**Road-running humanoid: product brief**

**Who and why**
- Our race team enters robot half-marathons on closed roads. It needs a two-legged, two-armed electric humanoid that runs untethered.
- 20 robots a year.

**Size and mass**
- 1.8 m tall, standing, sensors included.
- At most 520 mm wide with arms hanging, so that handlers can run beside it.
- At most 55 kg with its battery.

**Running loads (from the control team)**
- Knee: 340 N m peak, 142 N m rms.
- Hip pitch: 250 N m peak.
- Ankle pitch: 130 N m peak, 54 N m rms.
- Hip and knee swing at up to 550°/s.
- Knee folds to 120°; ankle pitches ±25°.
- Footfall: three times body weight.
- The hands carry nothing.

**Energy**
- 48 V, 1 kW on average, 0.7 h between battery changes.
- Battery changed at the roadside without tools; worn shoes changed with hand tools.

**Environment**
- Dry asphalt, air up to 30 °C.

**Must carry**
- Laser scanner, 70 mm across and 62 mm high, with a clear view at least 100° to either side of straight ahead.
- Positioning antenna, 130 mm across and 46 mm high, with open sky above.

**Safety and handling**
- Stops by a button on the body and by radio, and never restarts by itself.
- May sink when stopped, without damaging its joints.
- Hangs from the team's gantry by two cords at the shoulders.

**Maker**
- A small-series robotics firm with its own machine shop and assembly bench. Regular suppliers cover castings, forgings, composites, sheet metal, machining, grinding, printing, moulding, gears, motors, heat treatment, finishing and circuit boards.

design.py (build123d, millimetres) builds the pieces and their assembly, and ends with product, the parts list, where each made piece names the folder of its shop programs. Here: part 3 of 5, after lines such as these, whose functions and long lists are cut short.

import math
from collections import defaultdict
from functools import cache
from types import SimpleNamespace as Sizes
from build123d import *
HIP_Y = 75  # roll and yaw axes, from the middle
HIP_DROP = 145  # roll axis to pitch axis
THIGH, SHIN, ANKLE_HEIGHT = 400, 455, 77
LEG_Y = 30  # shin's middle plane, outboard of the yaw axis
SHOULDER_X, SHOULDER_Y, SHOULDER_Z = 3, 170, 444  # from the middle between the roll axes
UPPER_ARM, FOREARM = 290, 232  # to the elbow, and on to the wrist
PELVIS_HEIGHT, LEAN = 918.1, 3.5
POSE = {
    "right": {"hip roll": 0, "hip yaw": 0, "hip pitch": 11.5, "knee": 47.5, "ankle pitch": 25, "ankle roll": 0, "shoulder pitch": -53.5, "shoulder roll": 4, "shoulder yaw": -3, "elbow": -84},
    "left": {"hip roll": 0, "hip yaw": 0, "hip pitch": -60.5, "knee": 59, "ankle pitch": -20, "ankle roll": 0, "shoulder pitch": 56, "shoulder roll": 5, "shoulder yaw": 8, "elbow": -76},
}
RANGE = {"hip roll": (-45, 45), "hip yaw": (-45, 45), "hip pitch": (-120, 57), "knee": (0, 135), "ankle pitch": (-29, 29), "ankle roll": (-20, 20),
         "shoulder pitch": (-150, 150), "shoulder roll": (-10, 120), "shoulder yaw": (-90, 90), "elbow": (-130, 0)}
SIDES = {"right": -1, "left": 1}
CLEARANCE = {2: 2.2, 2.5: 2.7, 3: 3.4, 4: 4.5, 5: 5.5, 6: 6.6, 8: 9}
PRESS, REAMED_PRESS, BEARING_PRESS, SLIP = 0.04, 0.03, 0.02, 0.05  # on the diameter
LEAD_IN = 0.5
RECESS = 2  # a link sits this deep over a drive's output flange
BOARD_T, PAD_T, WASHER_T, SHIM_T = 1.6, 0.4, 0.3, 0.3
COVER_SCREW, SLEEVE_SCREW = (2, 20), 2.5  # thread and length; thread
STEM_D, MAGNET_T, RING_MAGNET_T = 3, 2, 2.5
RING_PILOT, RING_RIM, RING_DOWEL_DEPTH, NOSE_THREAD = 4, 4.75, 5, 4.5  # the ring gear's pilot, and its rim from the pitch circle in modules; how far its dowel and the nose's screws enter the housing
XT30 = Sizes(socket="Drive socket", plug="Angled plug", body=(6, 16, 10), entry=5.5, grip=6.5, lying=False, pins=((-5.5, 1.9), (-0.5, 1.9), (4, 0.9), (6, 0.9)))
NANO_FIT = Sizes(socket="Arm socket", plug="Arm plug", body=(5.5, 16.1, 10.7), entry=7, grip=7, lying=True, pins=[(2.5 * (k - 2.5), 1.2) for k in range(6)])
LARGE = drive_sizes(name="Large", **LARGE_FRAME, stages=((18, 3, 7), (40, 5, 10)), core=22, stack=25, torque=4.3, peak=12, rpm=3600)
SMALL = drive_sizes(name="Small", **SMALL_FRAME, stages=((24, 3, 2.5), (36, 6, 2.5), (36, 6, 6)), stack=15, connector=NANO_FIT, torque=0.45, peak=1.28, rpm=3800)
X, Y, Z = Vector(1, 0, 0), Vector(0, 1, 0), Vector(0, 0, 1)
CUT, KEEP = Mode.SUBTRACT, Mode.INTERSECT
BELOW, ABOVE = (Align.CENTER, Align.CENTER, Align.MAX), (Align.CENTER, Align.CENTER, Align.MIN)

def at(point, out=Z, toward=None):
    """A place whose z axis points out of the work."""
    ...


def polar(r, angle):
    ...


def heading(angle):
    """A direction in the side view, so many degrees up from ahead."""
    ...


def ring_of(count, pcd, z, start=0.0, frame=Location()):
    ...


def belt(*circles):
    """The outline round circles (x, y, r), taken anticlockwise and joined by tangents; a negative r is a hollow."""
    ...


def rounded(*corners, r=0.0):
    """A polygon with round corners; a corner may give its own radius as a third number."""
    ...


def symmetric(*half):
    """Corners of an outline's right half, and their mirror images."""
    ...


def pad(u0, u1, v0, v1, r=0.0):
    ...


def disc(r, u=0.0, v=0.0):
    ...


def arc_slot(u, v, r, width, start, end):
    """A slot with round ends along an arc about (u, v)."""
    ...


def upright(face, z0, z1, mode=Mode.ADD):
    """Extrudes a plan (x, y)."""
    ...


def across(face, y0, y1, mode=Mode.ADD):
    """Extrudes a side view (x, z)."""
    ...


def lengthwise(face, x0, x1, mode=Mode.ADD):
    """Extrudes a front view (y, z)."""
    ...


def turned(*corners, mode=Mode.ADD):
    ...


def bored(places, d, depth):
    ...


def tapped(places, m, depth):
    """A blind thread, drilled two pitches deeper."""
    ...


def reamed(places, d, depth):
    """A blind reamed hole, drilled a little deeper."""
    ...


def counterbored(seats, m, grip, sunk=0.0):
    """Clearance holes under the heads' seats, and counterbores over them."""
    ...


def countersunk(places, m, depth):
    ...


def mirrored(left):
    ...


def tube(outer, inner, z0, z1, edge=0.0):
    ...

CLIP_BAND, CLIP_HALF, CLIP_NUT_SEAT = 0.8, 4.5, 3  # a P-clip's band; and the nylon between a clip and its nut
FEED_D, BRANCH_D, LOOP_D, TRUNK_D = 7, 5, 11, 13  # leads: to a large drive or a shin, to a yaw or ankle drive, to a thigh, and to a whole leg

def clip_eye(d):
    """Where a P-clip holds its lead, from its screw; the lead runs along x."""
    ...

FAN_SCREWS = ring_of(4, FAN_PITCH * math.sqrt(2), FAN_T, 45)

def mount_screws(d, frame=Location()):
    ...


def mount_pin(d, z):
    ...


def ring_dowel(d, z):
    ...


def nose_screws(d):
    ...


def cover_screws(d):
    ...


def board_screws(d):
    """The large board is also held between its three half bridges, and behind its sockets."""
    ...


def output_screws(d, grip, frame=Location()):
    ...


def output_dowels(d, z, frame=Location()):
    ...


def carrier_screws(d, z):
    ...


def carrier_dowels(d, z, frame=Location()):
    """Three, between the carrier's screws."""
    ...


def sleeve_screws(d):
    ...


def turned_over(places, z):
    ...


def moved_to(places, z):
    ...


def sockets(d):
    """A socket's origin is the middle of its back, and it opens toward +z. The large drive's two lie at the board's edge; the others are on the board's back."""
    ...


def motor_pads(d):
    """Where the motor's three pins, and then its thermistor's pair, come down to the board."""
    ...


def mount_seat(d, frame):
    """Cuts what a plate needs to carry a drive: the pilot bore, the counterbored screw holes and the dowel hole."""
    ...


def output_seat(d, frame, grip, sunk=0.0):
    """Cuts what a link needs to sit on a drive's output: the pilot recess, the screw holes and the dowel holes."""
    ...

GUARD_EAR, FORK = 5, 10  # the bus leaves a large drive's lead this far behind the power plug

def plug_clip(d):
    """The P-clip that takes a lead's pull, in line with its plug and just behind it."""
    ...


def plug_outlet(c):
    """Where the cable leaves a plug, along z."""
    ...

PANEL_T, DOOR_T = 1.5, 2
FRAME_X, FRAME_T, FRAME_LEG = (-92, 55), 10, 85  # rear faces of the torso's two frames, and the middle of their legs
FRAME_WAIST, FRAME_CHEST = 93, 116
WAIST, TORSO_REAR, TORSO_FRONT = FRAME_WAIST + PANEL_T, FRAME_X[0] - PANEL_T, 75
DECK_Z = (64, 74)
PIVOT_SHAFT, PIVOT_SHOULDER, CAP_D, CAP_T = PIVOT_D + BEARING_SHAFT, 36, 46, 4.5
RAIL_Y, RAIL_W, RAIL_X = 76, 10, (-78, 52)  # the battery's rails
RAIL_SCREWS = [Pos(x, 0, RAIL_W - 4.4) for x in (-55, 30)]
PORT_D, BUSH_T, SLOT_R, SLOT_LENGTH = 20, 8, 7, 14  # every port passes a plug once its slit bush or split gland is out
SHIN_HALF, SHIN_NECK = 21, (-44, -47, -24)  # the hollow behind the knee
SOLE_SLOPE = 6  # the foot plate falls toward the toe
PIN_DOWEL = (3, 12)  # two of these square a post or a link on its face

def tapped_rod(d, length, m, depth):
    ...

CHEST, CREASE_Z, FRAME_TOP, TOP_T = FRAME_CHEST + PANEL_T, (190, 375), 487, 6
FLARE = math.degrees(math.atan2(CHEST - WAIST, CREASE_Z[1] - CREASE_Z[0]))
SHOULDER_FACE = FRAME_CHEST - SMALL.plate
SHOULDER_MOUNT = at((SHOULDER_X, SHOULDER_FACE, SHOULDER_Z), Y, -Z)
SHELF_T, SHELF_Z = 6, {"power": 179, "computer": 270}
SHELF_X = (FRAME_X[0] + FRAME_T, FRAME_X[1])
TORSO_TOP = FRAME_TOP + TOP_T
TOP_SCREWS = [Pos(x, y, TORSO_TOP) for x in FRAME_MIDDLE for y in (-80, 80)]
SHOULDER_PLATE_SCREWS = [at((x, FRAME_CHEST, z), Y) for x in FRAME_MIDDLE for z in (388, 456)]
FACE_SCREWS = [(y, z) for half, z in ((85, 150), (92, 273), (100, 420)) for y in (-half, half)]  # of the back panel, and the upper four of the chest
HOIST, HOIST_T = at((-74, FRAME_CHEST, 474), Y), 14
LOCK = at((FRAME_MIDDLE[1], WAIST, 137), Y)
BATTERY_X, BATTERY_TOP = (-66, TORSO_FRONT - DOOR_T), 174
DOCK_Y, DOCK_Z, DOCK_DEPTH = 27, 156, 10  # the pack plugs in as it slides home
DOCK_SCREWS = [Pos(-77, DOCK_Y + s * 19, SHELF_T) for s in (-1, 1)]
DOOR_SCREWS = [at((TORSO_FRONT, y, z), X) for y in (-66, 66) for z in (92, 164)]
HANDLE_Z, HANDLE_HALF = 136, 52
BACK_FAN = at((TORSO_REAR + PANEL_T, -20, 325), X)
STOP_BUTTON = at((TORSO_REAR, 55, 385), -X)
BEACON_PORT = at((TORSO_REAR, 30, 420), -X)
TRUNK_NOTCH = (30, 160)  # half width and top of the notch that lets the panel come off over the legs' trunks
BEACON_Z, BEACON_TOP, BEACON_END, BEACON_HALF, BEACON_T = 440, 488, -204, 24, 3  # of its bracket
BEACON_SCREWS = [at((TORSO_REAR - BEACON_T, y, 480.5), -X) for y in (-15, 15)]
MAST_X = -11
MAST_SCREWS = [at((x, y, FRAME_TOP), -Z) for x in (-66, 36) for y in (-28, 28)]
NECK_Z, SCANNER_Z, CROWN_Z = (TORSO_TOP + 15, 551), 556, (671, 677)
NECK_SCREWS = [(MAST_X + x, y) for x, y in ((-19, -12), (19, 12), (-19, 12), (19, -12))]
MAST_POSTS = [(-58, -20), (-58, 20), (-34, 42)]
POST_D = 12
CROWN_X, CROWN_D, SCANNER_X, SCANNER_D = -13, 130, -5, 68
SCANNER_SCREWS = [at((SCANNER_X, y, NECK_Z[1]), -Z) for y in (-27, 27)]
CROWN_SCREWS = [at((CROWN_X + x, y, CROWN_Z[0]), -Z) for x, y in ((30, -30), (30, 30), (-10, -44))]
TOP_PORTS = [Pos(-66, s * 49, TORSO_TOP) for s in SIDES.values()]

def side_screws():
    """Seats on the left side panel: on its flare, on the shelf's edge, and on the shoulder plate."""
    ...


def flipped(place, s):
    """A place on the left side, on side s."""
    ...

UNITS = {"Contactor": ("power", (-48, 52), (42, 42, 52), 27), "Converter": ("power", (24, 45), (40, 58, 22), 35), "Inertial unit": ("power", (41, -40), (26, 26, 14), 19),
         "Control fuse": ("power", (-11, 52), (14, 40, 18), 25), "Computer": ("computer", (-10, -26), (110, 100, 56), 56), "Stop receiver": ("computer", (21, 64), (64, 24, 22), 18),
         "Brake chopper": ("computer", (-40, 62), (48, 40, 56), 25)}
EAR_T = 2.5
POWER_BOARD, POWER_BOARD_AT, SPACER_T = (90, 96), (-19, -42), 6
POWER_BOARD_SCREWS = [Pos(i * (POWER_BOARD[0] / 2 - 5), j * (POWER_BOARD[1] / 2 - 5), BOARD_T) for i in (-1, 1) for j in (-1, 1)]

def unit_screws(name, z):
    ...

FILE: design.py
def make_unit(name):
    _, (x, y), (u, v, high), half = UNITS[name]
    with BuildPart() as unit:
        upright(pad(x - u / 2, x + u / 2, y - v / 2, y + v / 2, 20 if name == "Contactor" else 3), 0, high)
        upright(pad(x - 8, x + 8, y - half - 5, y + half + 5, 3), 0, EAR_T)
        bored(unit_screws(name, EAR_T), CLEARANCE[3], EAR_T)
        if name in ("Computer", "Converter", "Brake chopper"):
            with Locations((x, y, high)), GridLocations(8, 1, int(u / 8) - 1, 1):
                Box(4, v, 0.25 * high, align=BELOW, mode=CUT)  # cooling fins
    return unit.part


def make_power_board():
    with BuildPart() as board:
        upright(pad(-POWER_BOARD[0] / 2, POWER_BOARD[0] / 2, -POWER_BOARD[1] / 2, POWER_BOARD[1] / 2), 0, BOARD_T)
        bored(POWER_BOARD_SCREWS, 3.2, BOARD_T)
    return board.part


def make_board_spacer():
    return tube(6, 3.2, 0, SPACER_T)


def make_battery_rail():
    with BuildPart() as rail:
        upright(pad(*RAIL_X, -RAIL_W / 2, RAIL_W / 2), 0, RAIL_W)
        counterbored(RAIL_SCREWS, 4, RAIL_W - 4.4, 4.4)
    return rail.part


def dock_mouth(play):
    return pad(DOCK_Y - 16 - play, DOCK_Y + 16 + play, DOCK_Z - 7 - play, DOCK_Z + 7 + play, 3)


def make_battery_dock():
    """Hangs under the power shelf; it also holds the pack's rear end down."""
    face = BATTERY_X[0] - 0.5
    with BuildPart() as dock:
        lengthwise(pad(DOCK_Y - 24, DOCK_Y + 24, DOCK_Z - 12, SHELF_Z["power"]), SHELF_X[0] + 0.5, face)
        lengthwise(dock_mouth(0.3), face - DOCK_DEPTH, face, CUT)
        loft([Plane.YZ.offset(face - depth) * dock_mouth(play) for depth, play in ((0, 2.3), (2, 0.3))], mode=CUT)
        bored(moved_to(DOCK_SCREWS, SHELF_Z["power"]), 3, 8)
    return dock.part


def make_battery():
    with BuildPart() as pack:
        lengthwise(pad(0.5 - RAIL_Y, RAIL_Y - 0.5, DECK_Z[1], BATTERY_TOP, 4), *BATTERY_X)
        lengthwise(dock_mouth(0), BATTERY_X[0] - DOCK_DEPTH, BATTERY_X[0])
        bored([p * Pos(0, 0, -DOOR_T) for p in DOOR_SCREWS], 3, 8)
        bored([at((LOCK.position.X, s * (RAIL_Y - 0.5), LOCK.position.Z), s * Y) for s in SIDES.values()], 5.4, 9)  # the lock screws' tips stand in these
    return pack.part


def handle_screws():
    return [at((BATTERY_X[1], s * (HANDLE_HALF - 7), HANDLE_Z), -X) for s in (-1, 1)]


def make_battery_door():
    with BuildPart() as door:
        lengthwise(pad(0.5 - FRAME_WAIST, FRAME_WAIST - 0.5, 80, CREASE_Z[0] - 2, 2), BATTERY_X[1], TORSO_FRONT)
        lengthwise(pad(-56, -10, 164, 180, 2), BATTERY_X[1], TORSO_FRONT, CUT)  # over the pack's gauge and its on-button
        counterbored(DOOR_SCREWS, 3, DOOR_T)
        countersunk(handle_screws(), 3, DOOR_T)
    return door.part


def make_battery_handle():
    with BuildPart() as handle:
        upright(rounded((TORSO_FRONT, -HANDLE_HALF, 0), (TORSO_FRONT + 20, -HANDLE_HALF), (TORSO_FRONT + 20, HANDLE_HALF), (TORSO_FRONT, HANDLE_HALF, 0), (TORSO_FRONT, HANDLE_HALF - 14, 0),
                        (TORSO_FRONT + 14, HANDLE_HALF - 14, 5.5), (TORSO_FRONT + 14, 14 - HANDLE_HALF, 5.5), (TORSO_FRONT, 14 - HANDLE_HALF, 0), r=10), HANDLE_Z - 9, HANDLE_Z + 9)
        tapped([p * Pos(0, 0, -DOOR_T) for p in handle_screws()], 3, 8)
    return handle.part

def make_lock_screw():
    with BuildPart() as screw:
        turned((0, -25), (5, -25, 0.6), (5, 0), (10, 0), (10, 7.5), (20, 7.5, 0.5), (20, 11.5, 0.5), (0, 11.5))
    return screw.part


SHOULDER_WINDOW, ARM_PORT = 46, (22, 388)  # radius, and the socket that the arm plugs into
ARM_SOCKET = at((ARM_PORT[0], CHEST + 1 - XT30.body[2], ARM_PORT[1]), Y, -X)


@cache
def make_left_side_panel():
    bend = 2 * PANEL_T
    inner = [(FRAME_WAIST, DECK_Z[1]), (FRAME_WAIST, CREASE_Z[0], bend), (FRAME_CHEST, CREASE_Z[1], PANEL_T), (FRAME_CHEST, TORSO_TOP)]
    shift = PANEL_T * math.tan(math.radians(FLARE / 2))
    outer = [(CHEST, TORSO_TOP), (CHEST, CREASE_Z[1] - shift, bend), (WAIST, CREASE_Z[0] - shift, PANEL_T), (WAIST, DECK_Z[1])]
    flare, low, high = side_screws()
    with BuildPart() as panel:
        lengthwise(rounded(*inner, *outer), TORSO_REAR, TORSO_FRONT)
        across(belt((SHOULDER_X, SHOULDER_Z - 2, SHOULDER_WINDOW), (*ARM_PORT, 10.5)), FRAME_CHEST, CHEST, CUT)
        across(rounded((-100, 464), (-74, 446, 20), (-48, 462, 6), (-48, 500), (-100, 500)), FRAME_CHEST, CHEST, CUT)  # round the hoist boss
        extrude(vent_place() * pad(-30, 30, -9.5, 9.5, 2), -PANEL_T, mode=CUT)
        counterbored(flare + high, 4, PANEL_T)
        counterbored(low, 3, PANEL_T)
        counterbored([LOCK], 5, PANEL_T)
    return panel.part


def vent_place():
    """The middle of the vent slot in the side panel's flare."""
    return side_screws()[0][0] * Pos(72, -48, 0)


def make_timing_tag():
    with BuildPart() as tag:
        upright(pad(-44, 44, -10, 10, 3), 0, 4)
        chamfer(tag.edges().group_by(Axis.Z)[-1], 1)
        bored(ring_of(2, 78, 4), 3.5, 4)  # eyelets
    return tag.part


def make_right_side_panel():
    return mirrored(make_left_side_panel())


def make_back_panel():
    with BuildPart() as panel:
        lengthwise(rounded(*symmetric((FRAME_WAIST - 0.3, DECK_Z[1]), (FRAME_WAIST - 0.3, CREASE_Z[0]), (FRAME_CHEST - 0.3, CREASE_Z[1]), (FRAME_CHEST - 0.3, TORSO_TOP))), TORSO_REAR, FRAME_X[0])
        counterbored([at((TORSO_REAR, y, z), -X) for y, z in FACE_SCREWS] + [p * Pos(0, 0, -BEACON_T) for p in BEACON_SCREWS], 4, PANEL_T)
        for r in (10, 16, 22):
            for k in range(4):
                lengthwise(arc_slot(BACK_FAN.position.Y, BACK_FAN.position.Z, r, 3.4, 90 * k + 200 / r, 90 * k + 90 - 200 / r), TORSO_REAR, FRAME_X[0], CUT)
        counterbored([BACK_FAN * p for p in moved_to(FAN_SCREWS, 0)], 3, PANEL_T)
        bored([STOP_BUTTON], 22.3, PANEL_T)  # 22 mm mount of IEC 60947-5-1
        bored([BEACON_PORT], GROMMET_HOLE, PANEL_T)
        lengthwise(pad(-TRUNK_NOTCH[0], TRUNK_NOTCH[0], 0, TRUNK_NOTCH[1], 15), TORSO_REAR, FRAME_X[0], CUT)
    return panel.part


GROMMET_HOLE = 14


def make_grommet():
    with BuildPart() as part:
        turned((10, 2, 0.5), (18, 2, 1), (18, 0), (GROMMET_HOLE, 0), (GROMMET_HOLE, -PANEL_T), (18, -PANEL_T), (18, -PANEL_T - 2, 1), (10, -PANEL_T - 2, 0.5))
    return part.part


# Where the tie mounts stick on the left side: each place has x along the cable
CLIPS = {"shin": at((23, SHIN_HALF, -60), Y, (0.5, 0, -0.87)), "shoulder": at((50, CHEST, 384), Y, (0.87, 0, -0.5))}
CLIP_BORE = 7
CLIP_HEIGHT = CLIP_BORE / 2 + 2


def make_cable_clip():
    """A self-adhesive saddle, with its tie drawn round the cable."""
    with BuildPart() as clip:
        upright(pad(-CLIP_HALF, CLIP_HALF, -CLIP_HALF, CLIP_HALF, 1), 0, 1.9)
        lengthwise(disc(CLIP_BORE / 2 + 1.2, 0, CLIP_HEIGHT), -1.5, 1.5)
        lengthwise(disc(CLIP_BORE / 2 + 0.1, 0, CLIP_HEIGHT), -1.5, 1.5, CUT)
    return clip.part


def make_stop_button():
    with BuildPart() as button:
        turned((0, -36), (22, -36), (22, 0), (30, 0), (30, 8), (22, 8), (22, 14), (40, 14, 1), (40, 22), (28, 28), (0, 29))
    return button.part


def make_stop_button_nut():
    return tube(30, 22, -PANEL_T - 6, -PANEL_T, 0.5)


CHEST_ROWS = [(CREASE_Z[0] + 1, WAIST, 7), (240, 101, 11), (300, 109, 15), (375, CHEST - 0.5, 18), (430, CHEST, 18), (465, CHEST, 14), (482, CHEST, 9), (490, CHEST, 5)]  # z, half width, depth
CHEST_WALL = 2.4


def chest_body(wall):
    sections = []
    for z, half, depth in CHEST_ROWS:
        half, depth, x = half - wall, depth - wall, TORSO_FRONT
        bow = [(x + depth * rise, half * out, z) for out, rise in ((-1, 0), (-0.93, 0.42), (-0.74, 0.78), (-0.4, 0.96), (0, 1), (0.4, 0.96), (0.74, 0.78), (0.93, 0.42), (1, 0))]
        back = x - (1 if wall else 0.01)
        sections.append(Wire([Edge.make_spline([Vector(*p) for p in bow]), *Wire.make_polygon([bow[-1], (back - 2, half, z), (back - 2, -half, z), bow[0]], close=False).edges()]))
    return Solid.make_loft(sections)


def make_chest():
    seats = [at((TORSO_FRONT, y, z), X) for y, z in FACE_SCREWS[2:]]
    with BuildPart() as chest:
        add(chest_body(0))
        add(chest_body(CHEST_WALL) & Solid.make_cylinder(200, CHEST_ROWS[-1][0] - CHEST_ROWS[0][0] - 2 * CHEST_WALL, Plane.XY.offset(CHEST_ROWS[0][0] + CHEST_WALL)), mode=CUT)
        lengthwise(pad(-150, 150, 0, 600), 0, TORSO_FRONT, CUT)
        for p in seats:
            add(chest_body(CHEST_WALL / 2) & Solid.make_cylinder(6.5, 30, Plane(p)))
            with Locations(p):
                Cylinder(6.5, TORSO_FRONT - FRAME_X[1] - FRAME_T, align=BELOW)
        counterbored(seats, 4, TORSO_FRONT - FRAME_X[1] - FRAME_T, 25)
        for s in SIDES.values():
            for vent in (((106, 436), (78, 436), (100, 462)), ((108, 404), (66, 410), (76, 376)), ((100, 336), (62, 330), (96, 288)), ((90, 262), (58, 258), (88, 226))):
                lengthwise(rounded(*((s * y, z) for y, z in vent), r=2.5), TORSO_FRONT, TORSO_FRONT + 30, CUT)
    return chest.part


@cache
def make_left_shoulder_plate():
    with BuildPart() as plate:
        across(pad(FRAME_X[0], FRAME_X[1] + FRAME_T, CREASE_Z[1], FRAME_TOP, 2), SHOULDER_FACE, FRAME_CHEST)
        across(Pos(*ARM_PORT) * pad(*(s * (size / 2 + SLIP) for size in XT30.body[:2] for s in (-1, 1)), 1.6), SHOULDER_FACE, FRAME_CHEST, CUT)
        across(rounded((-78, 382), (-28, 382), (-28, 402), (-46, 420), (-46, 442), (-78, 442), r=5.5), SHOULDER_FACE, FRAME_CHEST, CUT)
        for window in ((38, 50, 398, 468), (-56, -32, 450, 480)):
            across(pad(*window, 5.5), SHOULDER_FACE, FRAME_CHEST, CUT)
        mount_seat(SMALL, SHOULDER_MOUNT)
        countersunk(SHOULDER_PLATE_SCREWS, 4, SMALL.plate)
        bored([p * Pos(0, 0, -PANEL_T) for p in side_screws()[2]], 4, SMALL.plate)
        bored([HOIST], 5, SMALL.plate)
    return plate.part


def make_right_shoulder_plate():
    return mirrored(make_left_shoulder_plate())


def make_hoist_boss():
    """The gantry's cord lies in the neck behind its rim."""
    with BuildPart() as boss:
        turned((CLEARANCE[5], 0), (26, 0), (26, 8), (42, 8, 1), (42, 11.5, 1), (26, 11.5), (26, HOIST_T, 1), (CLEARANCE[5], HOIST_T))
    return boss.part


def make_top_deck():
    with BuildPart() as deck:
        upright(pad(FRAME_X[0], TORSO_FRONT - 0.5, 0.3 - FRAME_CHEST, FRAME_CHEST - 0.3, 3), FRAME_TOP, TORSO_TOP)
        countersunk(TOP_SCREWS, 4, TOP_T)
        counterbored(MAST_SCREWS, 4, TOP_T)
        for s in SIDES.values():
            upright(pad(-80, 53, s * 38, s * 109, 8), FRAME_TOP, TORSO_TOP - PANEL_T, CUT)
        upright(pad(-56, 26, -32, 32, 8), FRAME_TOP, TORSO_TOP - 2, CUT)
        bored(TOP_PORTS, GROMMET_HOLE, TOP_T)
    return deck.part


def make_beacon_bracket():
    """Bent sheet: a leg on the back panel, and a shelf for the receiver."""
    x, t = TORSO_REAR, BEACON_T
    with BuildPart() as bracket:
        across(rounded((x, BEACON_TOP), (x - t, BEACON_TOP), (x - t, BEACON_Z, t), (BEACON_END, BEACON_Z), (BEACON_END, BEACON_Z - t), (x, BEACON_Z - t, 2 * t)), -BEACON_HALF, BEACON_HALF)
        counterbored(BEACON_SCREWS + beacon_feet(), 4, t)
    return bracket.part


def beacon_feet():
    return [at((x, 0, BEACON_Z - BEACON_T), -Z) for x in (-190, -168)]


def make_beacon():
    with BuildPart() as unit:
        upright(pad(-197, -161, -22, 22, 4), BEACON_Z, BEACON_Z + 50)
        for z in (22, 34):
            upright(pad(-200, -158, -25, 25) - pad(-196, -162, -21, 21, 3), BEACON_Z + z, BEACON_Z + z + 1.5, CUT)
        with Locations(at((-161, 0, BEACON_Z + 22), X)):
            Cylinder(7, 26, align=ABOVE)  # its plug
        bored([p * Pos(0, 0, -BEACON_T) for p in beacon_feet()], 4, 8)
    return unit.part


def make_mast_foot():
    with BuildPart() as foot:
        upright(pad(-76, 46, -36, 36, 8), TORSO_TOP, NECK_Z[0])
        for x0, x1, half in ((-60, -36, 32), (14, 30, 32), (-24, 2, 32), (-72, -40, 21), (18, 42, 21)):
            upright(pad(x0, x1, -half, half, 5.5), TORSO_TOP, NECK_Z[0] - 3, CUT)
        bored(moved_to(MAST_SCREWS, NECK_Z[0]), 4, NECK_Z[0] - TORSO_TOP)
        counterbored([at((x, y, TORSO_TOP + 8), -Z) for x, y in NECK_SCREWS], 4, 7, 8)
    return foot.part


def make_mast_neck():
    with BuildPart() as neck:
        upright(pad(MAST_X - 25, MAST_X + 25, -18, 18, 5), *NECK_Z)
        upright(pad(MAST_X - 14, MAST_X + 14, -15, 15, 7.5), *NECK_Z, CUT)
        tapped([at((x, y, z), way) for x, y in NECK_SCREWS for z, way in zip(NECK_Z, (-Z, Z))], 4, 11)
    return neck.part


def make_scanner_plate():
    with BuildPart() as plate:
        upright(rounded((-74, -30), (-40, -38), (48, -30), (48, 30), (-26, 54), (-74, 34), r=10), NECK_Z[1], SCANNER_Z)
        countersunk([Pos(x, y, SCANNER_Z) for x, y in NECK_SCREWS], 4, SCANNER_Z - NECK_Z[1])
        counterbored([at((x, y, NECK_Z[1]), -Z) for x, y in MAST_POSTS] + SCANNER_SCREWS, 4, SCANNER_Z - NECK_Z[1])
    return plate.part


def make_mast_post():
    return tapped_rod(POST_D, CROWN_Z[0] - SCANNER_Z, 4, 9)


def make_crown_plate():
    with BuildPart() as plate:
        upright(disc(CROWN_D / 2 - 4, CROWN_X), *CROWN_Z)
        upright(disc(35, CROWN_X), *CROWN_Z, CUT)
        countersunk([Pos(x, y, CROWN_Z[1]) for x, y in MAST_POSTS], 4, CROWN_Z[1] - CROWN_Z[0])
        counterbored(CROWN_SCREWS, 4, CROWN_Z[1] - CROWN_Z[0])
    return plate.part


def make_scanner():
    with BuildPart() as unit:
        turned((0, 0), (SCANNER_D, 0), (SCANNER_D, 7, 1), (40, 7), (40, 38), (SCANNER_D + 2, 38), (SCANNER_D + 2, 62, 1.5), (0, 62))
        with Locations((0, 0, 40)), PolarLocations(SCANNER_D / 2 + 1, 30):
            Box(3, 2, 24, align=ABOVE, mode=CUT)  # cooling ribs
        bored([at((0, p.position.Y, 0), -Z) for p in SCANNER_SCREWS], 4, 6)
    return unit.part


def make_scanner_window():
    return tube(SCANNER_D - 2, 40, 7, 38)


def make_antenna():
    with BuildPart() as unit:
        turned((0, 0), (CROWN_D - 20, 0), (CROWN_D - 20, 7), (CROWN_D, 7, 1), (CROWN_D, 45, 3), (0, 46))
        with Locations((0, 0, 14)), PolarLocations(CROWN_D / 2, 48):
            Box(4, 4, 23, align=ABOVE, mode=CUT)  # between its ribs
        bored([at((p.position.X - CROWN_X, p.position.Y, 0), -Z) for p in CROWN_SCREWS], 4, 8)
    return unit.part


def make_antenna_light():
    return tube(CROWN_D - 5, CROWN_D - 20, 0, 7)


def make_antenna_dome():
    with BuildPart() as dome:
        Cylinder(23, 5, align=BELOW)
        with Locations((0, 0, -3)):
            Sphere(23, arc_size1=-90, arc_size2=0, align=BELOW)
    return dome.part


# ================================================================ arms
# The left shoulder's origin is where its three axes cross; the arm hangs along -z.
# Aluminium links carry every drive and lead its heat to the tubes; the nylon shells only cover them.
BARREL_R, BARREL_X = 38, (-33, 44)
DRIVE_ROOM = SMALL.od / 2 + 0.4
ARM_ROLL_MOUNT = at((BARREL_X[0] + SMALL.plate, 0, 0), -X, Z)
ARM_YAW_MOUNT = at((0, 0, -65), Z)
NECK_END = ARM_YAW_MOUNT.position.Z + SMALL.out - RECESS
ARM_TUBE_Z, ARM_TUBE_D, ARM_BORE = (NECK_END - 1, -224), (68, 61), (63, 57)
BAND_Z, BAND_D = (-77, ARM_TUBE_Z[0]), 75
CAP_SCREWS = [Pos(x, s * 33.7, 4.5) for x in (-18, 34) for s in (-1, 1)]
ELBOW_R, ELBOW_Y = 32.5, (-32, 43.5)
ELBOW_MOUNT = at((0, ELBOW_Y[0] + SMALL.plate, 0), -Y, Z)  # from the elbow
EAR_R, EAR_Y, EAR_GRIP = 30, (ELBOW_Y[0] - 11, ELBOW_Y[0] - 1), 4
FOREARM_TUBE_Z, FOREARM_D, FOREARM_BORE = (-64, -FOREARM), (53, 48), (49, 44)
SPIGOT, SPIGOT_FLOOR, SPIGOT_WALL, TAPPING, TAPPING_PILOT = 16, 5, 4, 2.9, 2.2  # the joints inside the tubes
ARM_SPIGOT, FOREARM_SPIGOT = at((0, 0, UPPER_ARM + ARM_TUBE_Z[1]), Z), at((0, 0, FOREARM_TUBE_Z[0]), -Z, -X)  # from the elbow
TONGUE_HALF, TONGUE_T = 13, 13  # the end of a link, where it meets its spigot
FOOT_R, FOOT_GRIP = 18, 6  # the shoulder link's foot, on the yaw drive
COVER_PLAY = 0.3
ARM_CABLE_Z = -146
ELBOW_TABS, ELBOW_SLOT = 120, (-45, 95)  # degrees up from ahead: the cap's tabs, and the slot that the lead travels in


def radial(count, d, z, start=0.0):
    return [at((*polar(d / 2, a), z), (*polar(1, a), 0), Z) for a in (start + 360 * k / count for k in range(count))]


BAND_SCREWS = radial(4, BAND_D, ARM_YAW_MOUNT.position.Z + SMALL.plate / 2, 45)
ARM_TUBE_SCREWS = radial(6, ARM_TUBE_D[1], ARM_TUBE_Z[1] + 9, 30)
FOREARM_SCREWS = [radial(4, FOREARM_D[0], FOREARM_TUBE_Z[0] - 9, 0), radial(4, FOREARM_D[1], FOREARM_TUBE_Z[1] + 9, 45)]
ARM_BUSH = radial(1, ARM_TUBE_D[0], ARM_CABLE_Z, 180)[0]
ELBOW_CAP = at((0, ELBOW_Y[1], 0), Y, heading(ELBOW_TABS))
ELBOW_CAP_SCREWS = radial(2, 2 * ELBOW_R, -3.5)
SHELL_SCREWS = [at((BARREL_X[0] + 2.6, y, -36), -X) for y in (-15, 15)]


def make_shoulder_bracket():
    """From the pitch drive's output to the roll drive's, round the rear of the barrel. The same piece on both sides."""
    y0 = SHOULDER_FACE + SMALL.out - RECESS - SHOULDER_Y
    x0, x1 = BARREL_X[0] - 9, BARREL_X[0] - 1
    with BuildPart() as bracket:
        across(disc(22), y0, y0 + 12)
        across(belt((0, 0, 22), (x0, 20, 0), (x0, -20, 0)), y0 + 2, y0 + 12)
        lengthwise(belt((0, 0, 19), (y0 + 12, 20, 0), (y0 + 12, -20, 0)), x0, x1)
        output_seat(SMALL, Pos(-SHOULDER_X, -SHOULDER_Y, -SHOULDER_Z) * SHOULDER_MOUNT * Rot(0, 0, 90), 6, 4)
        output_seat(SMALL, ARM_ROLL_MOUNT * Rot(0, 0, 90), 4, 2)
    return bracket.part


@cache
def shoulder_body():
    """The barrel, and the neck that flows out of it."""
    x0, x1 = BARREL_X
    with BuildPart() as body:
        lengthwise(disc(BARREL_R), x0, x1)
        fillet(body.edges().group_by(Axis.X)[-1], 4)
        loft([Plane.XY.offset(z) * pad(a, b, -half, half, r) for z, a, b, half, r in ((-4, x0 + 0.3, x1 - 1, 37.2, 6), (-24, x0 + 0.3, x1 - 2, 35.6, 17), (-42, x0 + 0.3, 37, 33.6, 28), (NECK_END, -32.5, 32.5, 32.5, 32.4))])
        lengthwise(disc(DRIVE_ROOM), x0 + SMALL.plate, x1 - 3, CUT)
    return body.part


def cap_side(gap):
    """What of the shoulder belongs to its cap: the upper half and the front end."""
    x0, x1 = BARREL_X[0] + SMALL.plate + gap, BARREL_X[1] - 3 + gap
    return rounded((x0, 0), (x1 - 3, 0), (x1 - 3, -BARREL_R + 4 + gap), (60, -BARREL_R + 4 + gap), (60, 50), (x0, 50))


def foot_plan(play=0.0):
    return belt((0, 0, FOOT_R + play), (BARREL_X[0], FOOT_R + play, 0), (BARREL_X[0], -FOOT_R - play, 0))


def make_shoulder_link():
    """The barrel's rear wall, which carries the roll drive, and its foot on the yaw drive."""
    x0, top, sweep = BARREL_X[0], NECK_END + RECESS + FOOT_GRIP, 12
    with BuildPart() as link:
        lengthwise(belt((0, 0, BARREL_R), (-FOOT_R - sweep, top - 1, -sweep), (-FOOT_R, NECK_END, 0), (FOOT_R, NECK_END, 0), (FOOT_R + sweep, top - 1, -sweep)), x0, x0 + SMALL.plate)
        upright(foot_plan(), NECK_END, top)
        mount_seat(SMALL, ARM_ROLL_MOUNT)
        output_seat(SMALL, ARM_YAW_MOUNT, FOOT_GRIP)
        counterbored(SHELL_SCREWS, 3, SMALL.plate - 2.6, 2.6)
    return link.part


@cache
def make_left_shoulder_housing():
    """Slides on to the link from the front."""
    wall, foot = BARREL_X[0] + SMALL.plate, NECK_END + RECESS + FOOT_GRIP
    with BuildPart() as part:
        add(shoulder_body())
        across(cap_side(0), -50, 50, CUT)
        lengthwise(pad(-50, 50, -70, 50), wall - 10, wall, CUT)
        upright(foot_plan(COVER_PLAY), NECK_END, foot + 4, CUT)
        upright(disc(27) & pad(wall + 10, 30, -30, 30), foot - 4, -20, CUT)
        bored(moved_to(CAP_SCREWS, 0), 1.7, 7)
        bored(SHELL_SCREWS, TAPPING_PILOT, 11)
        lengthwise(pad(-9, 9, -40, -20, 4), 18, BARREL_X[1] - 6, CUT)  # from the plug into the neck
        across(belt((-6, -42, 6), (6, -42, 6)), -40, -20, CUT)  # cable ways, on the side toward the torso
    return part.part


def make_right_shoulder_housing():
    return mirrored(make_left_shoulder_housing())


def make_shoulder_cap():
    with BuildPart() as part:
        add(shoulder_body())
        across(cap_side(0.3), -50, 50, KEEP)
        bored(CAP_SCREWS, 2.5, 4.5)
        bored(moved_to(CAP_SCREWS, 40), 4.8, 35.5)
    return part.part


def make_arm_plate():
    # Carries the yaw drive in the top of the upper arm
    with BuildPart() as plate:
        turned((SMALL.pilot - 4, 0), (ARM_BORE[0] - SLIP, 0, LEAD_IN), (ARM_BORE[0] - SLIP, SMALL.plate), (SMALL.pilot - 4, SMALL.plate))
        mount_seat(SMALL, Location())
        tapped(radial(4, ARM_BORE[0], SMALL.plate / 2, 45), 3, 6.5)
    return plate.part


def make_upper_arm_tube():
    (top, end), step = ARM_TUBE_Z, ARM_CABLE_Z + 10
    with BuildPart() as part:
        turned((ARM_BORE[0], top, 0.3), (ARM_TUBE_D[0], top, 0.3), (ARM_TUBE_D[0], BAND_Z[0] - 3), (ARM_TUBE_D[0] - 1.5, step), (ARM_TUBE_D[1], end + SPIGOT), (ARM_TUBE_D[1], end, 0.3),
               (ARM_BORE[1], end, 0.3), (ARM_BORE[1], step - 40), (ARM_BORE[0], step + 4))
        bored(BAND_SCREWS, CLEARANCE[3], 10)
        bored([p * Pos(0, 0, 1) for p in ARM_TUBE_SCREWS], 3.2, 6)
        bored([ARM_BUSH], PORT_D, 12)
    return part.part


def make_arm_band():
    with BuildPart() as band:
        turned((ARM_TUBE_D[0] + 0.2, BAND_Z[0]), (BAND_D, BAND_Z[0], 1), (BAND_D, BAND_Z[1], 1), (ARM_TUBE_D[0] + 0.2, BAND_Z[1]))
        upright(pad(ARM_TUBE_D[0] / 2 + 0.5, BAND_D / 2 + 6, -11, 11, 3), BAND_Z[0], BAND_Z[1] - 1)  # the buckle
        countersunk(BAND_SCREWS, 3, 5)
    return band.part


def link_screw(bore, z):
    """In a spigot's coordinates, like its dowels and its cover's screws."""
    return Pos(0, 9 - bore / 2, z)


def link_dowels(bore, z):
    return [link_screw(bore, z) * Pos(x, 0, 0) for x in (-8.5, 8.5)]


def shell_screws(bore):
    return [Pos(s * (bore / 2 - 9), 4, SPIGOT_FLOOR) for s in (-1, 1)]


def tube_spigot(bore, screws):
    # A cup in a tube's end, with a link screwed and dowelled under its floor
    inner = bore - 2 * SPIGOT_WALL
    with BuildPart() as cup:
        turned((0, 0), (bore - SLIP, 0, 0.3), (bore - SLIP, SPIGOT, LEAD_IN), (inner, SPIGOT), (inner, SPIGOT_FLOOR), (0, SPIGOT_FLOOR))
        bored([Pos(0, 0, SPIGOT_FLOOR)], bore - 36, SPIGOT_FLOOR)
        counterbored([link_screw(bore, SPIGOT_FLOOR)], 5, SPIGOT_FLOOR)
        bored(link_dowels(bore, SPIGOT_FLOOR), PIN_DOWEL[0] + 0.02, SPIGOT_FLOOR)
        counterbored(shell_screws(bore), 3, SPIGOT_FLOOR)
        bored(screws, 3, SPIGOT_WALL + 1)
    return cup.part


def make_arm_spigot():
    return tube_spigot(ARM_BORE[1], radial(len(ARM_TUBE_SCREWS), ARM_BORE[1], 9, 30))


def make_forearm_spigot():
    return tube_spigot(FOREARM_BORE[0], radial(len(FOREARM_SCREWS[0]), FOREARM_BORE[0], 9))


def link_plan(r, end, play=0.0):
    """A link from the side: a disc on the elbow's axis, and a tongue to its spigot."""
    half, sweep = TONGUE_HALF + play, 7.5
    root = math.sqrt((r + play + sweep) ** 2 - (half + sweep) ** 2) + 0.5
    return Rot(0, 0, 0 if end > 0 else 180) * belt((0, 0, r + play), (half + sweep, root, -sweep), (half, abs(end), 0), (-half, abs(end), 0), (-half - sweep, root, -sweep))


def link_edge(faces, r, end, bore, play=0.0):
    """The same from the front: the tongue cranks over to the spigot. With play, it is the room that a cover leaves for it."""
    way, middle = math.copysign(1, end), link_screw(bore, 0).position.Y
    outer = [(faces[0] - 9, end), (faces[0] - 9, -way * (r + 1))] if play else [(middle - TONGUE_T / 2, end), (faces[0], way * (r + 4), 20), (faces[0], -way * (r + 1))]
    inner = middle + TONGUE_T / 2 + play
    return rounded(*outer, (faces[1] + play, -way * (r + 1)), (faces[1] + play, way * 35.5, 7.5), (inner, end - way * 12, 7.5), (inner, end))


def link_body(faces, r, spigot, bore):
    end = spigot.position.Z
    across(link_plan(r, end), faces[0], 0)
    lengthwise(link_edge(faces, r, end, bore), -r, r, KEEP)
    tapped([spigot * link_screw(bore, 0)], 5, 9)
    reamed([spigot * p for p in link_dowels(bore, 0)], PIN_DOWEL[0] - 0.02, PIN_DOWEL[1] - SPIGOT_FLOOR)


def link_room(faces, r, spigot, bore):
    end = spigot.position.Z
    with BuildPart() as room:
        across(link_plan(r, end, COVER_PLAY), faces[0] - 5, 0)
        lengthwise(link_edge(faces, r, end, bore, COVER_PLAY), -r - 1, r + 1, KEEP)
    return room.part


def make_elbow_link():
    """Ends the upper arm in an ear, inboard of the elbow. The elbow is the origin."""
    with BuildPart() as link:
        link_body(EAR_Y, EAR_R, ARM_SPIGOT, ARM_BORE[1])
        output_seat(SMALL, ELBOW_MOUNT, EAR_GRIP, EAR_Y[1] - EAR_Y[0] - RECESS - EAR_GRIP)
    return link.part


def make_forearm_link():
    with BuildPart() as link:
        link_body((ELBOW_Y[0], ELBOW_MOUNT.position.Y), ELBOW_R, FOREARM_SPIGOT, FOREARM_BORE[0])
        mount_seat(SMALL, ELBOW_MOUNT)
    return link.part


@cache
def make_left_elbow_yoke():
    """Slides on to the elbow link from outboard."""
    top, r, room = ARM_SPIGOT.position.Z, ARM_TUBE_D[1] / 2, link_room(EAR_Y, EAR_R, ARM_SPIGOT, ARM_BORE[1])
    sweep = belt((0, 0, ELBOW_R + 1), (0, -70, ELBOW_R + 1), (80, -60, 20), (*polar(90, -90 - RANGE["elbow"][0]), 28.5))  # of the forearm
    with BuildPart() as yoke:
        loft([Plane.XY.offset(z) * pad(x0, x1, y0, y1, corner) for z, x0, x1, y0, y1, corner in
              ((top, -r, r, -r, r, r - 0.1), (48, -r, 27, -37, 27, 26), (28, -30, 24, -42, 16, 17), (2, -29, 26, EAR_Y[0] + 0.3, -8, 5))])
        across(sweep, EAR_Y[1], 50, CUT)
        across(sweep & pad(0, top, 0, top), EAR_Y[0], EAR_Y[1], CUT)
        across(pad(-40, 40, 0, 16), EAR_Y[0], 50, CUT)
        add(room, mode=CUT)
        upright(disc(ARM_BORE[1] / 2 - 14, 0, 5), 42, top, CUT)
        across(pad(-9, 9, 46, 54, 3), 10, 40, CUT)  # cable way, wide enough for the plug
        bored([ARM_SPIGOT * p for p in shell_screws(ARM_BORE[1])], TAPPING_PILOT, SPIGOT_FLOOR + 9.5)
    return yoke.part


def make_right_elbow_yoke():
    return mirrored(make_left_elbow_yoke())


@cache
def make_left_elbow_housing():
    """Slides on to the forearm link from outboard."""
    end, r, face = FOREARM_TUBE_Z[0], FOREARM_D[0] / 2, ELBOW_MOUNT.position.Y
    room = link_room((ELBOW_Y[0], face), ELBOW_R, FOREARM_SPIGOT, FOREARM_BORE[0])
    with BuildPart() as part:
        across(disc(ELBOW_R), face + COVER_PLAY, ELBOW_Y[1])
        loft([Plane.XY.offset(z) * pad(-half, half, y0, y1, corner) for z, half, y0, y1, corner in
              ((-4, ELBOW_R - 0.8, ELBOW_Y[0] + 0.3, 37, 6), (-24, 30, ELBOW_Y[0] + 0.6, 35, 16), (-46, 27.5, -29, 30, 24), (end, r, -r, r, r - 0.1))])
        across(disc(DRIVE_ROOM), face, ELBOW_Y[1], CUT)
        add(room, mode=CUT)
        upright(disc(r - 4) & pad(-r, r, -6, r), end + 10, -20, CUT)
        bored([FOREARM_SPIGOT * p for p in shell_screws(FOREARM_BORE[0])], TAPPING_PILOT, SPIGOT_FLOOR + 9.5)
        bored([ELBOW_CAP * p * Pos(0, 0, 1) for p in ELBOW_CAP_SCREWS], 2.5, 5)
        across(arc_slot(0, 0, ELBOW_R - 1.5, 5, *ELBOW_SLOT), ELBOW_Y[1] - 4.5, ELBOW_Y[1], CUT)
    return part.part


def make_right_elbow_housing():
    return mirrored(make_left_elbow_housing())


def make_elbow_cap():
    """Its axis is z, and it sits on the barrel at z = 0."""
    with BuildPart() as cap:
        turned((0, 4.5), (48, 4.5, 0.6), (48, 2.6), (58, 2.4), (2 * ELBOW_R, 1), (2 * ELBOW_R, 0), (44, 0), (44, 2), (0, 2))
        upright(arc_slot(0, 0, 20.5, 2, 155, 205), 0, 4.5, CUT)
        for s in (-1, 1):
            upright(disc(DRIVE_ROOM - 0.15) & pad(s * 22.5, s * 31, -5, 5), -6.3, 0)
        bored(ELBOW_CAP_SCREWS, 1.7, 12)
    return cap.part


def make_forearm_tube():
    top, end = FOREARM_TUBE_Z
    with BuildPart() as part:
        turned((FOREARM_BORE[0], top, 0.3), (FOREARM_D[0], top, 0.3), (FOREARM_D[0], top - SPIGOT), (FOREARM_D[1], end + 3 * SPIGOT), (FOREARM_D[1], end, 0.3),
               (FOREARM_BORE[1], end, 0.3), (FOREARM_BORE[1], end + 4 * SPIGOT), (FOREARM_BORE[0], top - SPIGOT - 1))
        bored([p * Pos(0, 0, 1) for ring in FOREARM_SCREWS for p in ring], 3.2, 8)
    return part.part


# The left hand, from the wrist: its palm faces -y, and its thumb is ahead.
PALM_ROWS = [(0, 0, 0, 25, 25), (-12, 1, 0, 26, 23), (-32, 6, 1, 35, 21), (-56, 7, 2, 41, 18), (-74, 4, 1, 39, 15), (-86, 4, 0, 30, 6)]  # z, middle x and y, half width, half thickness
FINGERS = [(-24, 8.5, 0.8), (-6, 9.2, 0.96), (13, 9.4, 1), (32, 9.3, 0.95)]  # x, radius, length against the middle finger's
FINGER_CURL = [(2, 8), (-2, -26), (-20, -45), (-40, -40)]  # y, and z from the knuckles
KNUCKLES = -80
THUMB = [(26, -4, -32, 14), (46, -12, -62, 11.5), (54, -19, -84, 10), (52, -28, -100, 8.5)]


def digit(joints):
    """Balls at the joints (x, y, z, r), with cones between them."""
    for a, b in zip(joints, joints[1:]):
        way = Vector(*b[:3]) - Vector(*a[:3])
        with Locations(Plane(a[:3], z_dir=way).location):
            Cone(a[3] - 0.3, b[3] - 0.3, way.length, align=ABOVE)
    for joint in joints[1:]:
        with Locations(Location(joint[:3], (0, 90, 0))):
            Sphere(joint[3])


@cache
def make_left_hand():
    def palm(wall, rows):
        return [Plane.XY.offset(z) * Pos(x, y) * Face(Wire.make_ellipse(a - wall + 0.01, b - wall)) for z, x, y, a, b in rows]
    bore = FOREARM_BORE[1]
    with BuildPart() as hand:
        loft(palm(0, PALM_ROWS))
        for x, r, long in FINGERS:
            digit([(x, y * long, KNUCKLES + z * long, r - 0.5 * k) for k, (y, z) in enumerate(FINGER_CURL)])
        digit(THUMB)
        turned((0, -9), (56, -9, 1.5), (56, 0, 1.5), (0, 0))  # the cuff
        loft(palm(4, PALM_ROWS[1:4]), mode=CUT)
        upright(disc(bore / 2 - 8), -14, 0, CUT)
        turned((bore - 18, 0), (bore - COVER_PLAY, 0), (bore - COVER_PLAY, SPIGOT, 0.8), (bore - 18, SPIGOT))  # enters the tube
        bored([Pos(0, 0, FOREARM) * p for p in FOREARM_SCREWS[1]], TAPPING_PILOT, 15)
    return hand.part


def make_right_hand():
    return mirrored(make_left_hand())


# ================================================================ assembly
PLACES, BODIES = defaultdict(list), defaultdict(list, torso=[])
JOINS, JOINTS, LOOPS, COUPLES, DRIVES, STOPS, ORDER, PLUGS, GRIPS, FRAMES = [], [], [], [], [], [], [], {}, {}, {}
SCREW_NAMES = {"ISO4762": "Cap screw", "ISO7380": "Button screw", "ISO10642": "Countersunk screw", "TAPPING": "Tapping screw"}
SCREWS, DOWELS = {}, {}
TORSO = Pos(0, 0, PELVIS_HEIGHT) * Rot(0, LEAN, 0)


def point(frame, p=(0, 0, 0)):
    return [round(v, 4) for v in (frame * Pos(*p)).position]


def way(frame, v=Z):
    return [round(c, 6) for c in (frame * Pos(*v)).position - frame.position]


def new(piece, body, place):
    PLACES[piece].append(place)
    BODIES[body].append(name := f"{piece}-{len(PLACES[piece])}")
    return name


def step(steps, names, frame, side=Z, travel=40):
    """Brings copies or a group in along one of the frame's directions; a list of moves is a path outward."""
    move = {"path": [way(frame, v) for v in side]} if isinstance(side, list) else {"from": way(frame, side), "travel": travel}
    steps.append({"put": names, **(move if steps else {})})


def put(steps, piece, body, place, side=Z, travel=40, on=None, by="press"):
    step(steps, [name := new(piece, body, place)], place, side, travel)
    if on:
        JOINS.append([name, on, by])
    return name


def group(name, steps):
    ORDER.append({"group": name, "steps": steps})
    return ["@" + name]


def bolt(steps, body, frame, seats, size, length, kind="ISO4762", s=1, path=None):
    """Screws on their seats, in one step for each direction."""
    label = f"{'' if kind == 'TAPPING' else 'M'}{size}x{length}"
    SCREWS[piece := f"{SCREW_NAMES[kind]} {label}"] = f"{kind} {label}"
    rows = defaultdict(list)
    for place in (frame * flipped(p, s) for p in seats):
        rows[tuple(round(v, 3) for v in way(place))].append((new(piece, body, place), place))
    for row in rows.values():
        step(steps, [name for name, _ in row], row[0][1], path or Z, length + 12)

def pin(steps, body, places, size, proud, on):
    """Presses dowels in, until they stand so far beyond their places."""
    DOWELS[piece := "Dowel {}x{}".format(*size)] = size
    names = [new(piece, body, place * Pos(0, 0, proud - size[1])) for place in places]
    step(steps, names, places[0], Z, size[1] + 8)
    JOINS.extend([name, on, "press"] for name in names)


def hinge(name, on, moves, frame, axis, side=None):
    joint = {"name": name, "type": "hinge", "on": on, "moves": moves, "at": point(frame), "axis": way(frame, axis)}
    if side:
        axis_name = name.removeprefix(side + " ")
        joint["range"] = [end - POSE[side][axis_name] for end in RANGE[axis_name]]
    JOINTS.append(joint)
    return joint


def ball_bearing(steps, size, place, side, case, shaft, seat_of):
    """Presses a bearing into its seat, and gives its inner ring."""
    outer, inner = new(f"Bearing {size} outer ring", case, place), new(f"Bearing {size} inner ring", shaft, place)
    step(steps, [outer, inner], place, side, 60)
    JOINS.append([outer, seat_of, "press"])
    return inner


def needle_bearing(steps, body, place, seat_of):
    step(steps, [cup := new("Needle bearing cup", body, place), new("Needle bearing rollers", body, place)], place)
    JOINS.append([cup, seat_of, "press"])


def plug_in(steps, c, body, place, socket):
    """Gives the end of the cable that the plug belongs to."""
    put(steps, c.plug, body, place, [Z * (c.entry + 0.5), X * 30] if c is NANO_FIT else Z, 40, socket)
    return body, point(place * plug_outlet(c)), way(place * plug_outlet(c), -Z)


def fit_clip(steps, body, place, d, turn=Location()):
    put(steps, "Trunk clip" if d == TRUNK_D else f"Lead clip {d}", body, place * turn, Plane(turn).z_dir, 20)
    bolt(steps, body, place, [Pos(0, 0, 2 * CLIP_BAND)], 4, 8, "ISO7380")


def clip_side(place, s):
    """A P-clip's place on the left side, on side s."""
    return flipped(place, s) * Rot(0, 0, 90 - 90 * s)


def close_drive(steps, d, name, case, frame, guard):
    """The board takes all its sockets on the bench, goes into the cover, and plugs on to the motor's pins as the cover closes."""
    aside, fitted, (*phases, pair) = [], [], motor_pads(d)
    board = put(fitted, f"{d.name} driver board", case, frame * Pos(0, 0, d.board_top - BOARD_T))
    mouths = [(c, frame * place, put(fitted, c.socket, case, frame * place, X if c.lying else Z, 20, board, "solder")) for c, place in sockets(d)]
    for piece, place in [(f"{d.front} phase socket", p) for p in phases] + [("Thermistor socket", pair)]:
        put(fitted, piece, case, frame * Pos(*place, d.board_top), Z, 20, board, "solder")
    put(aside, f"{d.name} rear cover", case, frame)
    put(aside, f"{d.name} thermal pad", case, frame * Pos(0, 0, d.floor))
    if d.side_plug:
        step(aside, [new("Board washer", case, frame * p) for p in moved_to(board_screws(d), d.floor)], frame)
    step(aside, group(f"{name} board", fitted), frame)
    bolt(aside, case, frame, board_screws(d), 2, 5 if d.side_plug else 4, path=[Z * 40])
    step(steps, group(f"{name} cover", aside), frame, -Z, 30 - d.back)
    PLUGS[name] = [plug_in(steps, c, case, place, socket) for c, place, socket in mouths]
    screws = turned_over(cover_screws(d), d.cover_rim)
    if guard:
        aside, clip, lead = [], frame * plug_clip(d), FEED_D if d.side_plug else BRANCH_D
        put(aside, "Plug guard" if d.side_plug else f"{d.name} plug strap", case, frame)
        fit_clip(aside, case, clip, lead)
        put(aside, "Clip nut", case, clip * at((0, 0, -CLIP_NUT_SEAT), -Z))
        step(steps, group(f"{name} guard", aside), frame, -Z)
        bolt(steps, case, frame, [p * Pos(0, 0, GUARD_EAR) for p in (screws.pop(0), screws.pop())], COVER_SCREW[0], COVER_SCREW[1] + GUARD_EAR)
        GRIPS[name] = case, point(clip * clip_eye(lead), (-CLIP_HALF, 0, 0)), way(clip, X)
    bolt(steps, case, frame, screws, *COVER_SCREW)


def build_drive(d, name, case, output, frame, out_frame, follows=None, axis=None, housing_piece=None, guard=False):
    """Builds one drive aside. frame is its mounting face, on the body case; out_frame the same, turned with the body output."""
    size, spin, steps, far = d.name, f"{name} rotor", [], 30 - d.back
    shell = put(steps, housing_piece or f"{size} housing", case, frame)
    sleeve = put(steps, f"{size} bearing sleeve", case, frame, -Z, far)
    bolt(steps, case, frame, sleeve_screws(d), SLEEVE_SCREW, min(6, round(2 * d.bulkhead_t)), "ISO10642", path=[Z * 40])
    rings = [ball_bearing(steps, d.shaft_bearing, frame * Pos(0, 0, d.gear_rear - d.shaft_bearing_t), Z, case, spin, sleeve)]
    pin(steps, case, [frame * mount_pin(d, 0)], d.pin, d.plate / 2, shell)
    pin(steps, case, [frame * ring_dowel(d, d.face)], d.ring_dowel, d.ring_dowel[1] - RING_DOWEL_DEPTH, shell)
    ring, planets, sun = new(f"{size} ring gear", case, frame), new(f"{size} planet set", output, out_frame), new(f"{size} sun shaft", spin, frame)
    step(steps, [ring, planets, sun], frame, Z, far)
    rings.append(ball_bearing(steps, d.shaft_bearing, frame * Pos(0, 0, d.sleeve_rear), -Z, case, spin, sleeve))
    JOINS.extend([inner, sun, "press"] for inner in rings)
    pin(steps, output, carrier_dowels(d, d.hub_front, out_frame), d.carrier_dowel, d.carrier_dowel[1] / 2, planets)
    stack, coils = new(f"{size} stator", case, frame), new(f"{size} windings", case, frame)
    step(steps, [stack, coils], frame, -Z, far)
    JOINS.append([stack, shell, "glue"])

    aside, shaft_size = [], "Small" if d.front == "Small" else "Large"
    put(steps, f"{shaft_size} rotor shim", spin, frame * Pos(0, 0, d.bell_web), -Z, far)
    bell = put(aside, f"{size} rotor bell", spin, frame)
    magnets = put(aside, f"{size} rotor", spin, frame, Z, far, bell, "glue")
    step(steps, group(spin, aside), frame, -Z, far)
    JOINS.append([bell, sun, "press"])
    put(steps, f"{shaft_size} ring magnet", spin, frame * Pos(0, 0, d.ring_magnet_rear), -Z, far, bell, "glue")

    put(steps, f"{d.front} bearing shim", case, frame * Pos(0, 0, d.gear_front - SHIM_T))
    step(steps, [new(f"{d.front} output outer ring", case, frame), new(f"{d.front} output inner ring", output, out_frame)], frame, Z, far)
    put(steps, f"{d.front} flange shim", output, out_frame * Pos(0, 0, d.bearing_front))
    front = put(steps, f"{d.front} nose", case, frame, Z, far)
    bolt(steps, case, frame, nose_screws(d), d.small, d.nose_screw)
    put(steps, f"{d.front} lip seal", case, frame, Z, far, front)
    flange = put(steps, f"{d.front} output flange", output, out_frame, Z, far)
    bolt(steps, output, out_frame, carrier_screws(d, d.carrier_seat), d.carrier[1], d.carrier[3])
    stem = put(steps, f"{size} encoder stem", output, out_frame * Pos(0, 0, d.magnet_rear + MAGNET_T), Z, far + 20, flange, "glue")
    put(steps, "Stem magnet", output, out_frame * Pos(0, 0, d.magnet_rear), -Z, far, stem, "glue")
    pin(steps, output, output_dowels(d, d.out, out_frame), d.dowel[1:], 3, flange)

    close_drive(steps, d.rear, name, case, frame * Pos(0, 0, d.back - d.rear.back), guard)
    hinge(spin, case, spin, frame, Z)
    COUPLES.append({"follows": spin, "drive": follows or name, "ratio": round(d.ratio * axis, 4), "between": [sun, planets], "unit": True})
    DRIVES.append({"joint": name, "by": [stack, magnets], "rated": int(d.torque * d.gain), "peak": int(d.peak * d.gain), "speed": int(6 * d.rpm / d.ratio)})
    return group(f"{name} drive", steps)


def mount_drive(steps, d, name, case, output, frame, out_frame, axis, path=None, **options):
    step(steps, build_drive(d, name, case, output, frame, out_frame, axis=axis, **options), frame, path or -Z, 30 - d.back)
    bolt(steps, case, frame, mount_screws(d), d.mount[1], d.mount[3])
    return DRIVES[-1]


def bolt_output(steps, d, body, out_frame, grip, path=None):
    bolt(steps, body, out_frame, output_screws(d, grip), d.output[1], next(n for n in (10, 12, 16, 20) if n >= grip + (10 if d is LARGE else 6)), path=path)


def fit_fan(steps, name, body, frame):
    stand, blades = new("Fan frame", body, frame), new("Fan rotor", name, frame)
    step(steps, [stand, blades], frame)
    hinge(name, body, name, frame, Z)


def stick_clip(steps, where, body, frame, s, on):
    put(steps, "Cable clip", body, frame * flipped(CLIPS[where], s), Z, 20, on, "glue")


def cap_pivot(steps, piece, body, place):
    put(steps, piece, body, place)
    bolt(steps, body, place, [Pos(0, 0, CAP_T - 2)], 6, 12, "ISO7380")


def find_frames():
    for side, s in SIDES.items():
        pose, f = POSE[side], Sizes()
        f.roll = TORSO * Pos(0, s * HIP_Y, 0)
        f.cradle = f.roll * Rot(s * pose["hip roll"], 0, 0)
        f.hip = f.cradle * Rot(0, 0, s * pose["hip yaw"]) * Pos(0, 0, -HIP_DROP)
        f.hanger = f.hip * Rot(0, 0, 90 - 90 * s)  # one piece for both sides, turned half round
        f.thigh = f.hip * Rot(0, pose["hip pitch"], 0)
        f.knee = f.thigh * Pos(0, s * LEG_Y, -THIGH)
        f.shin = f.knee * Rot(0, pose["knee"], 0)
        f.cross = f.shin * Pos(0, 0, -SHIN) * Rot(0, pose["ankle pitch"] + SOLE_SLOPE, 0)
        f.foot = f.cross * Rot(s * pose["ankle roll"], 0, 0)
        f.shoulder = TORSO * Pos(SHOULDER_X, s * SHOULDER_Y, SHOULDER_Z) * Rot(0, pose["shoulder pitch"], 0)
        f.barrel = f.shoulder * Rot(s * pose["shoulder roll"], 0, 0)
        f.arm = f.barrel * Rot(0, 0, s * pose["shoulder yaw"])
        f.elbow = f.arm * Pos(0, 0, -UPPER_ARM)
        f.forearm = f.elbow * Rot(0, pose["elbow"], 0)
        FRAMES[side] = f


def list_joints():
    for side, s in SIDES.items():
        f = FRAMES[side]
        for name, on, moves, frame, axis in (("hip roll", None, "cradle", f.cradle, s * X), ("hip yaw", "cradle", "hip", f.cradle, s * Z), ("hip pitch", "hip", "thigh", f.thigh, Y),
                                             ("knee", "thigh", "shin", f.shin, Y), ("ankle pitch", "shin", "cross", f.cross, Y), ("ankle roll", "cross", "foot", f.cross, s * X),
                                             ("shoulder pitch", None, "shoulder", f.shoulder, Y), ("shoulder roll", "shoulder", "barrel", f.barrel, s * X),
                                             ("shoulder yaw", "barrel", "upper arm", f.arm, s * Z), ("elbow", "upper arm", "forearm", f.elbow, Y)):
            joint = hinge(f"{side} {name}", f"{side} {on}" if on else "torso", f"{side} {moves}", frame, axis, side)
            if name == "hip roll":  # a leg goes fully inward only when the other one stands aside
                joint["after"] = {f"{other} hip roll": RANGE[name][1] - POSE[other][name] for other in SIDES if other != side}
            if name == "ankle roll":  # each ankle axis has its range with the other one square
                joint["after"] = {f"{side} ankle pitch": -POSE[side]["ankle pitch"]}
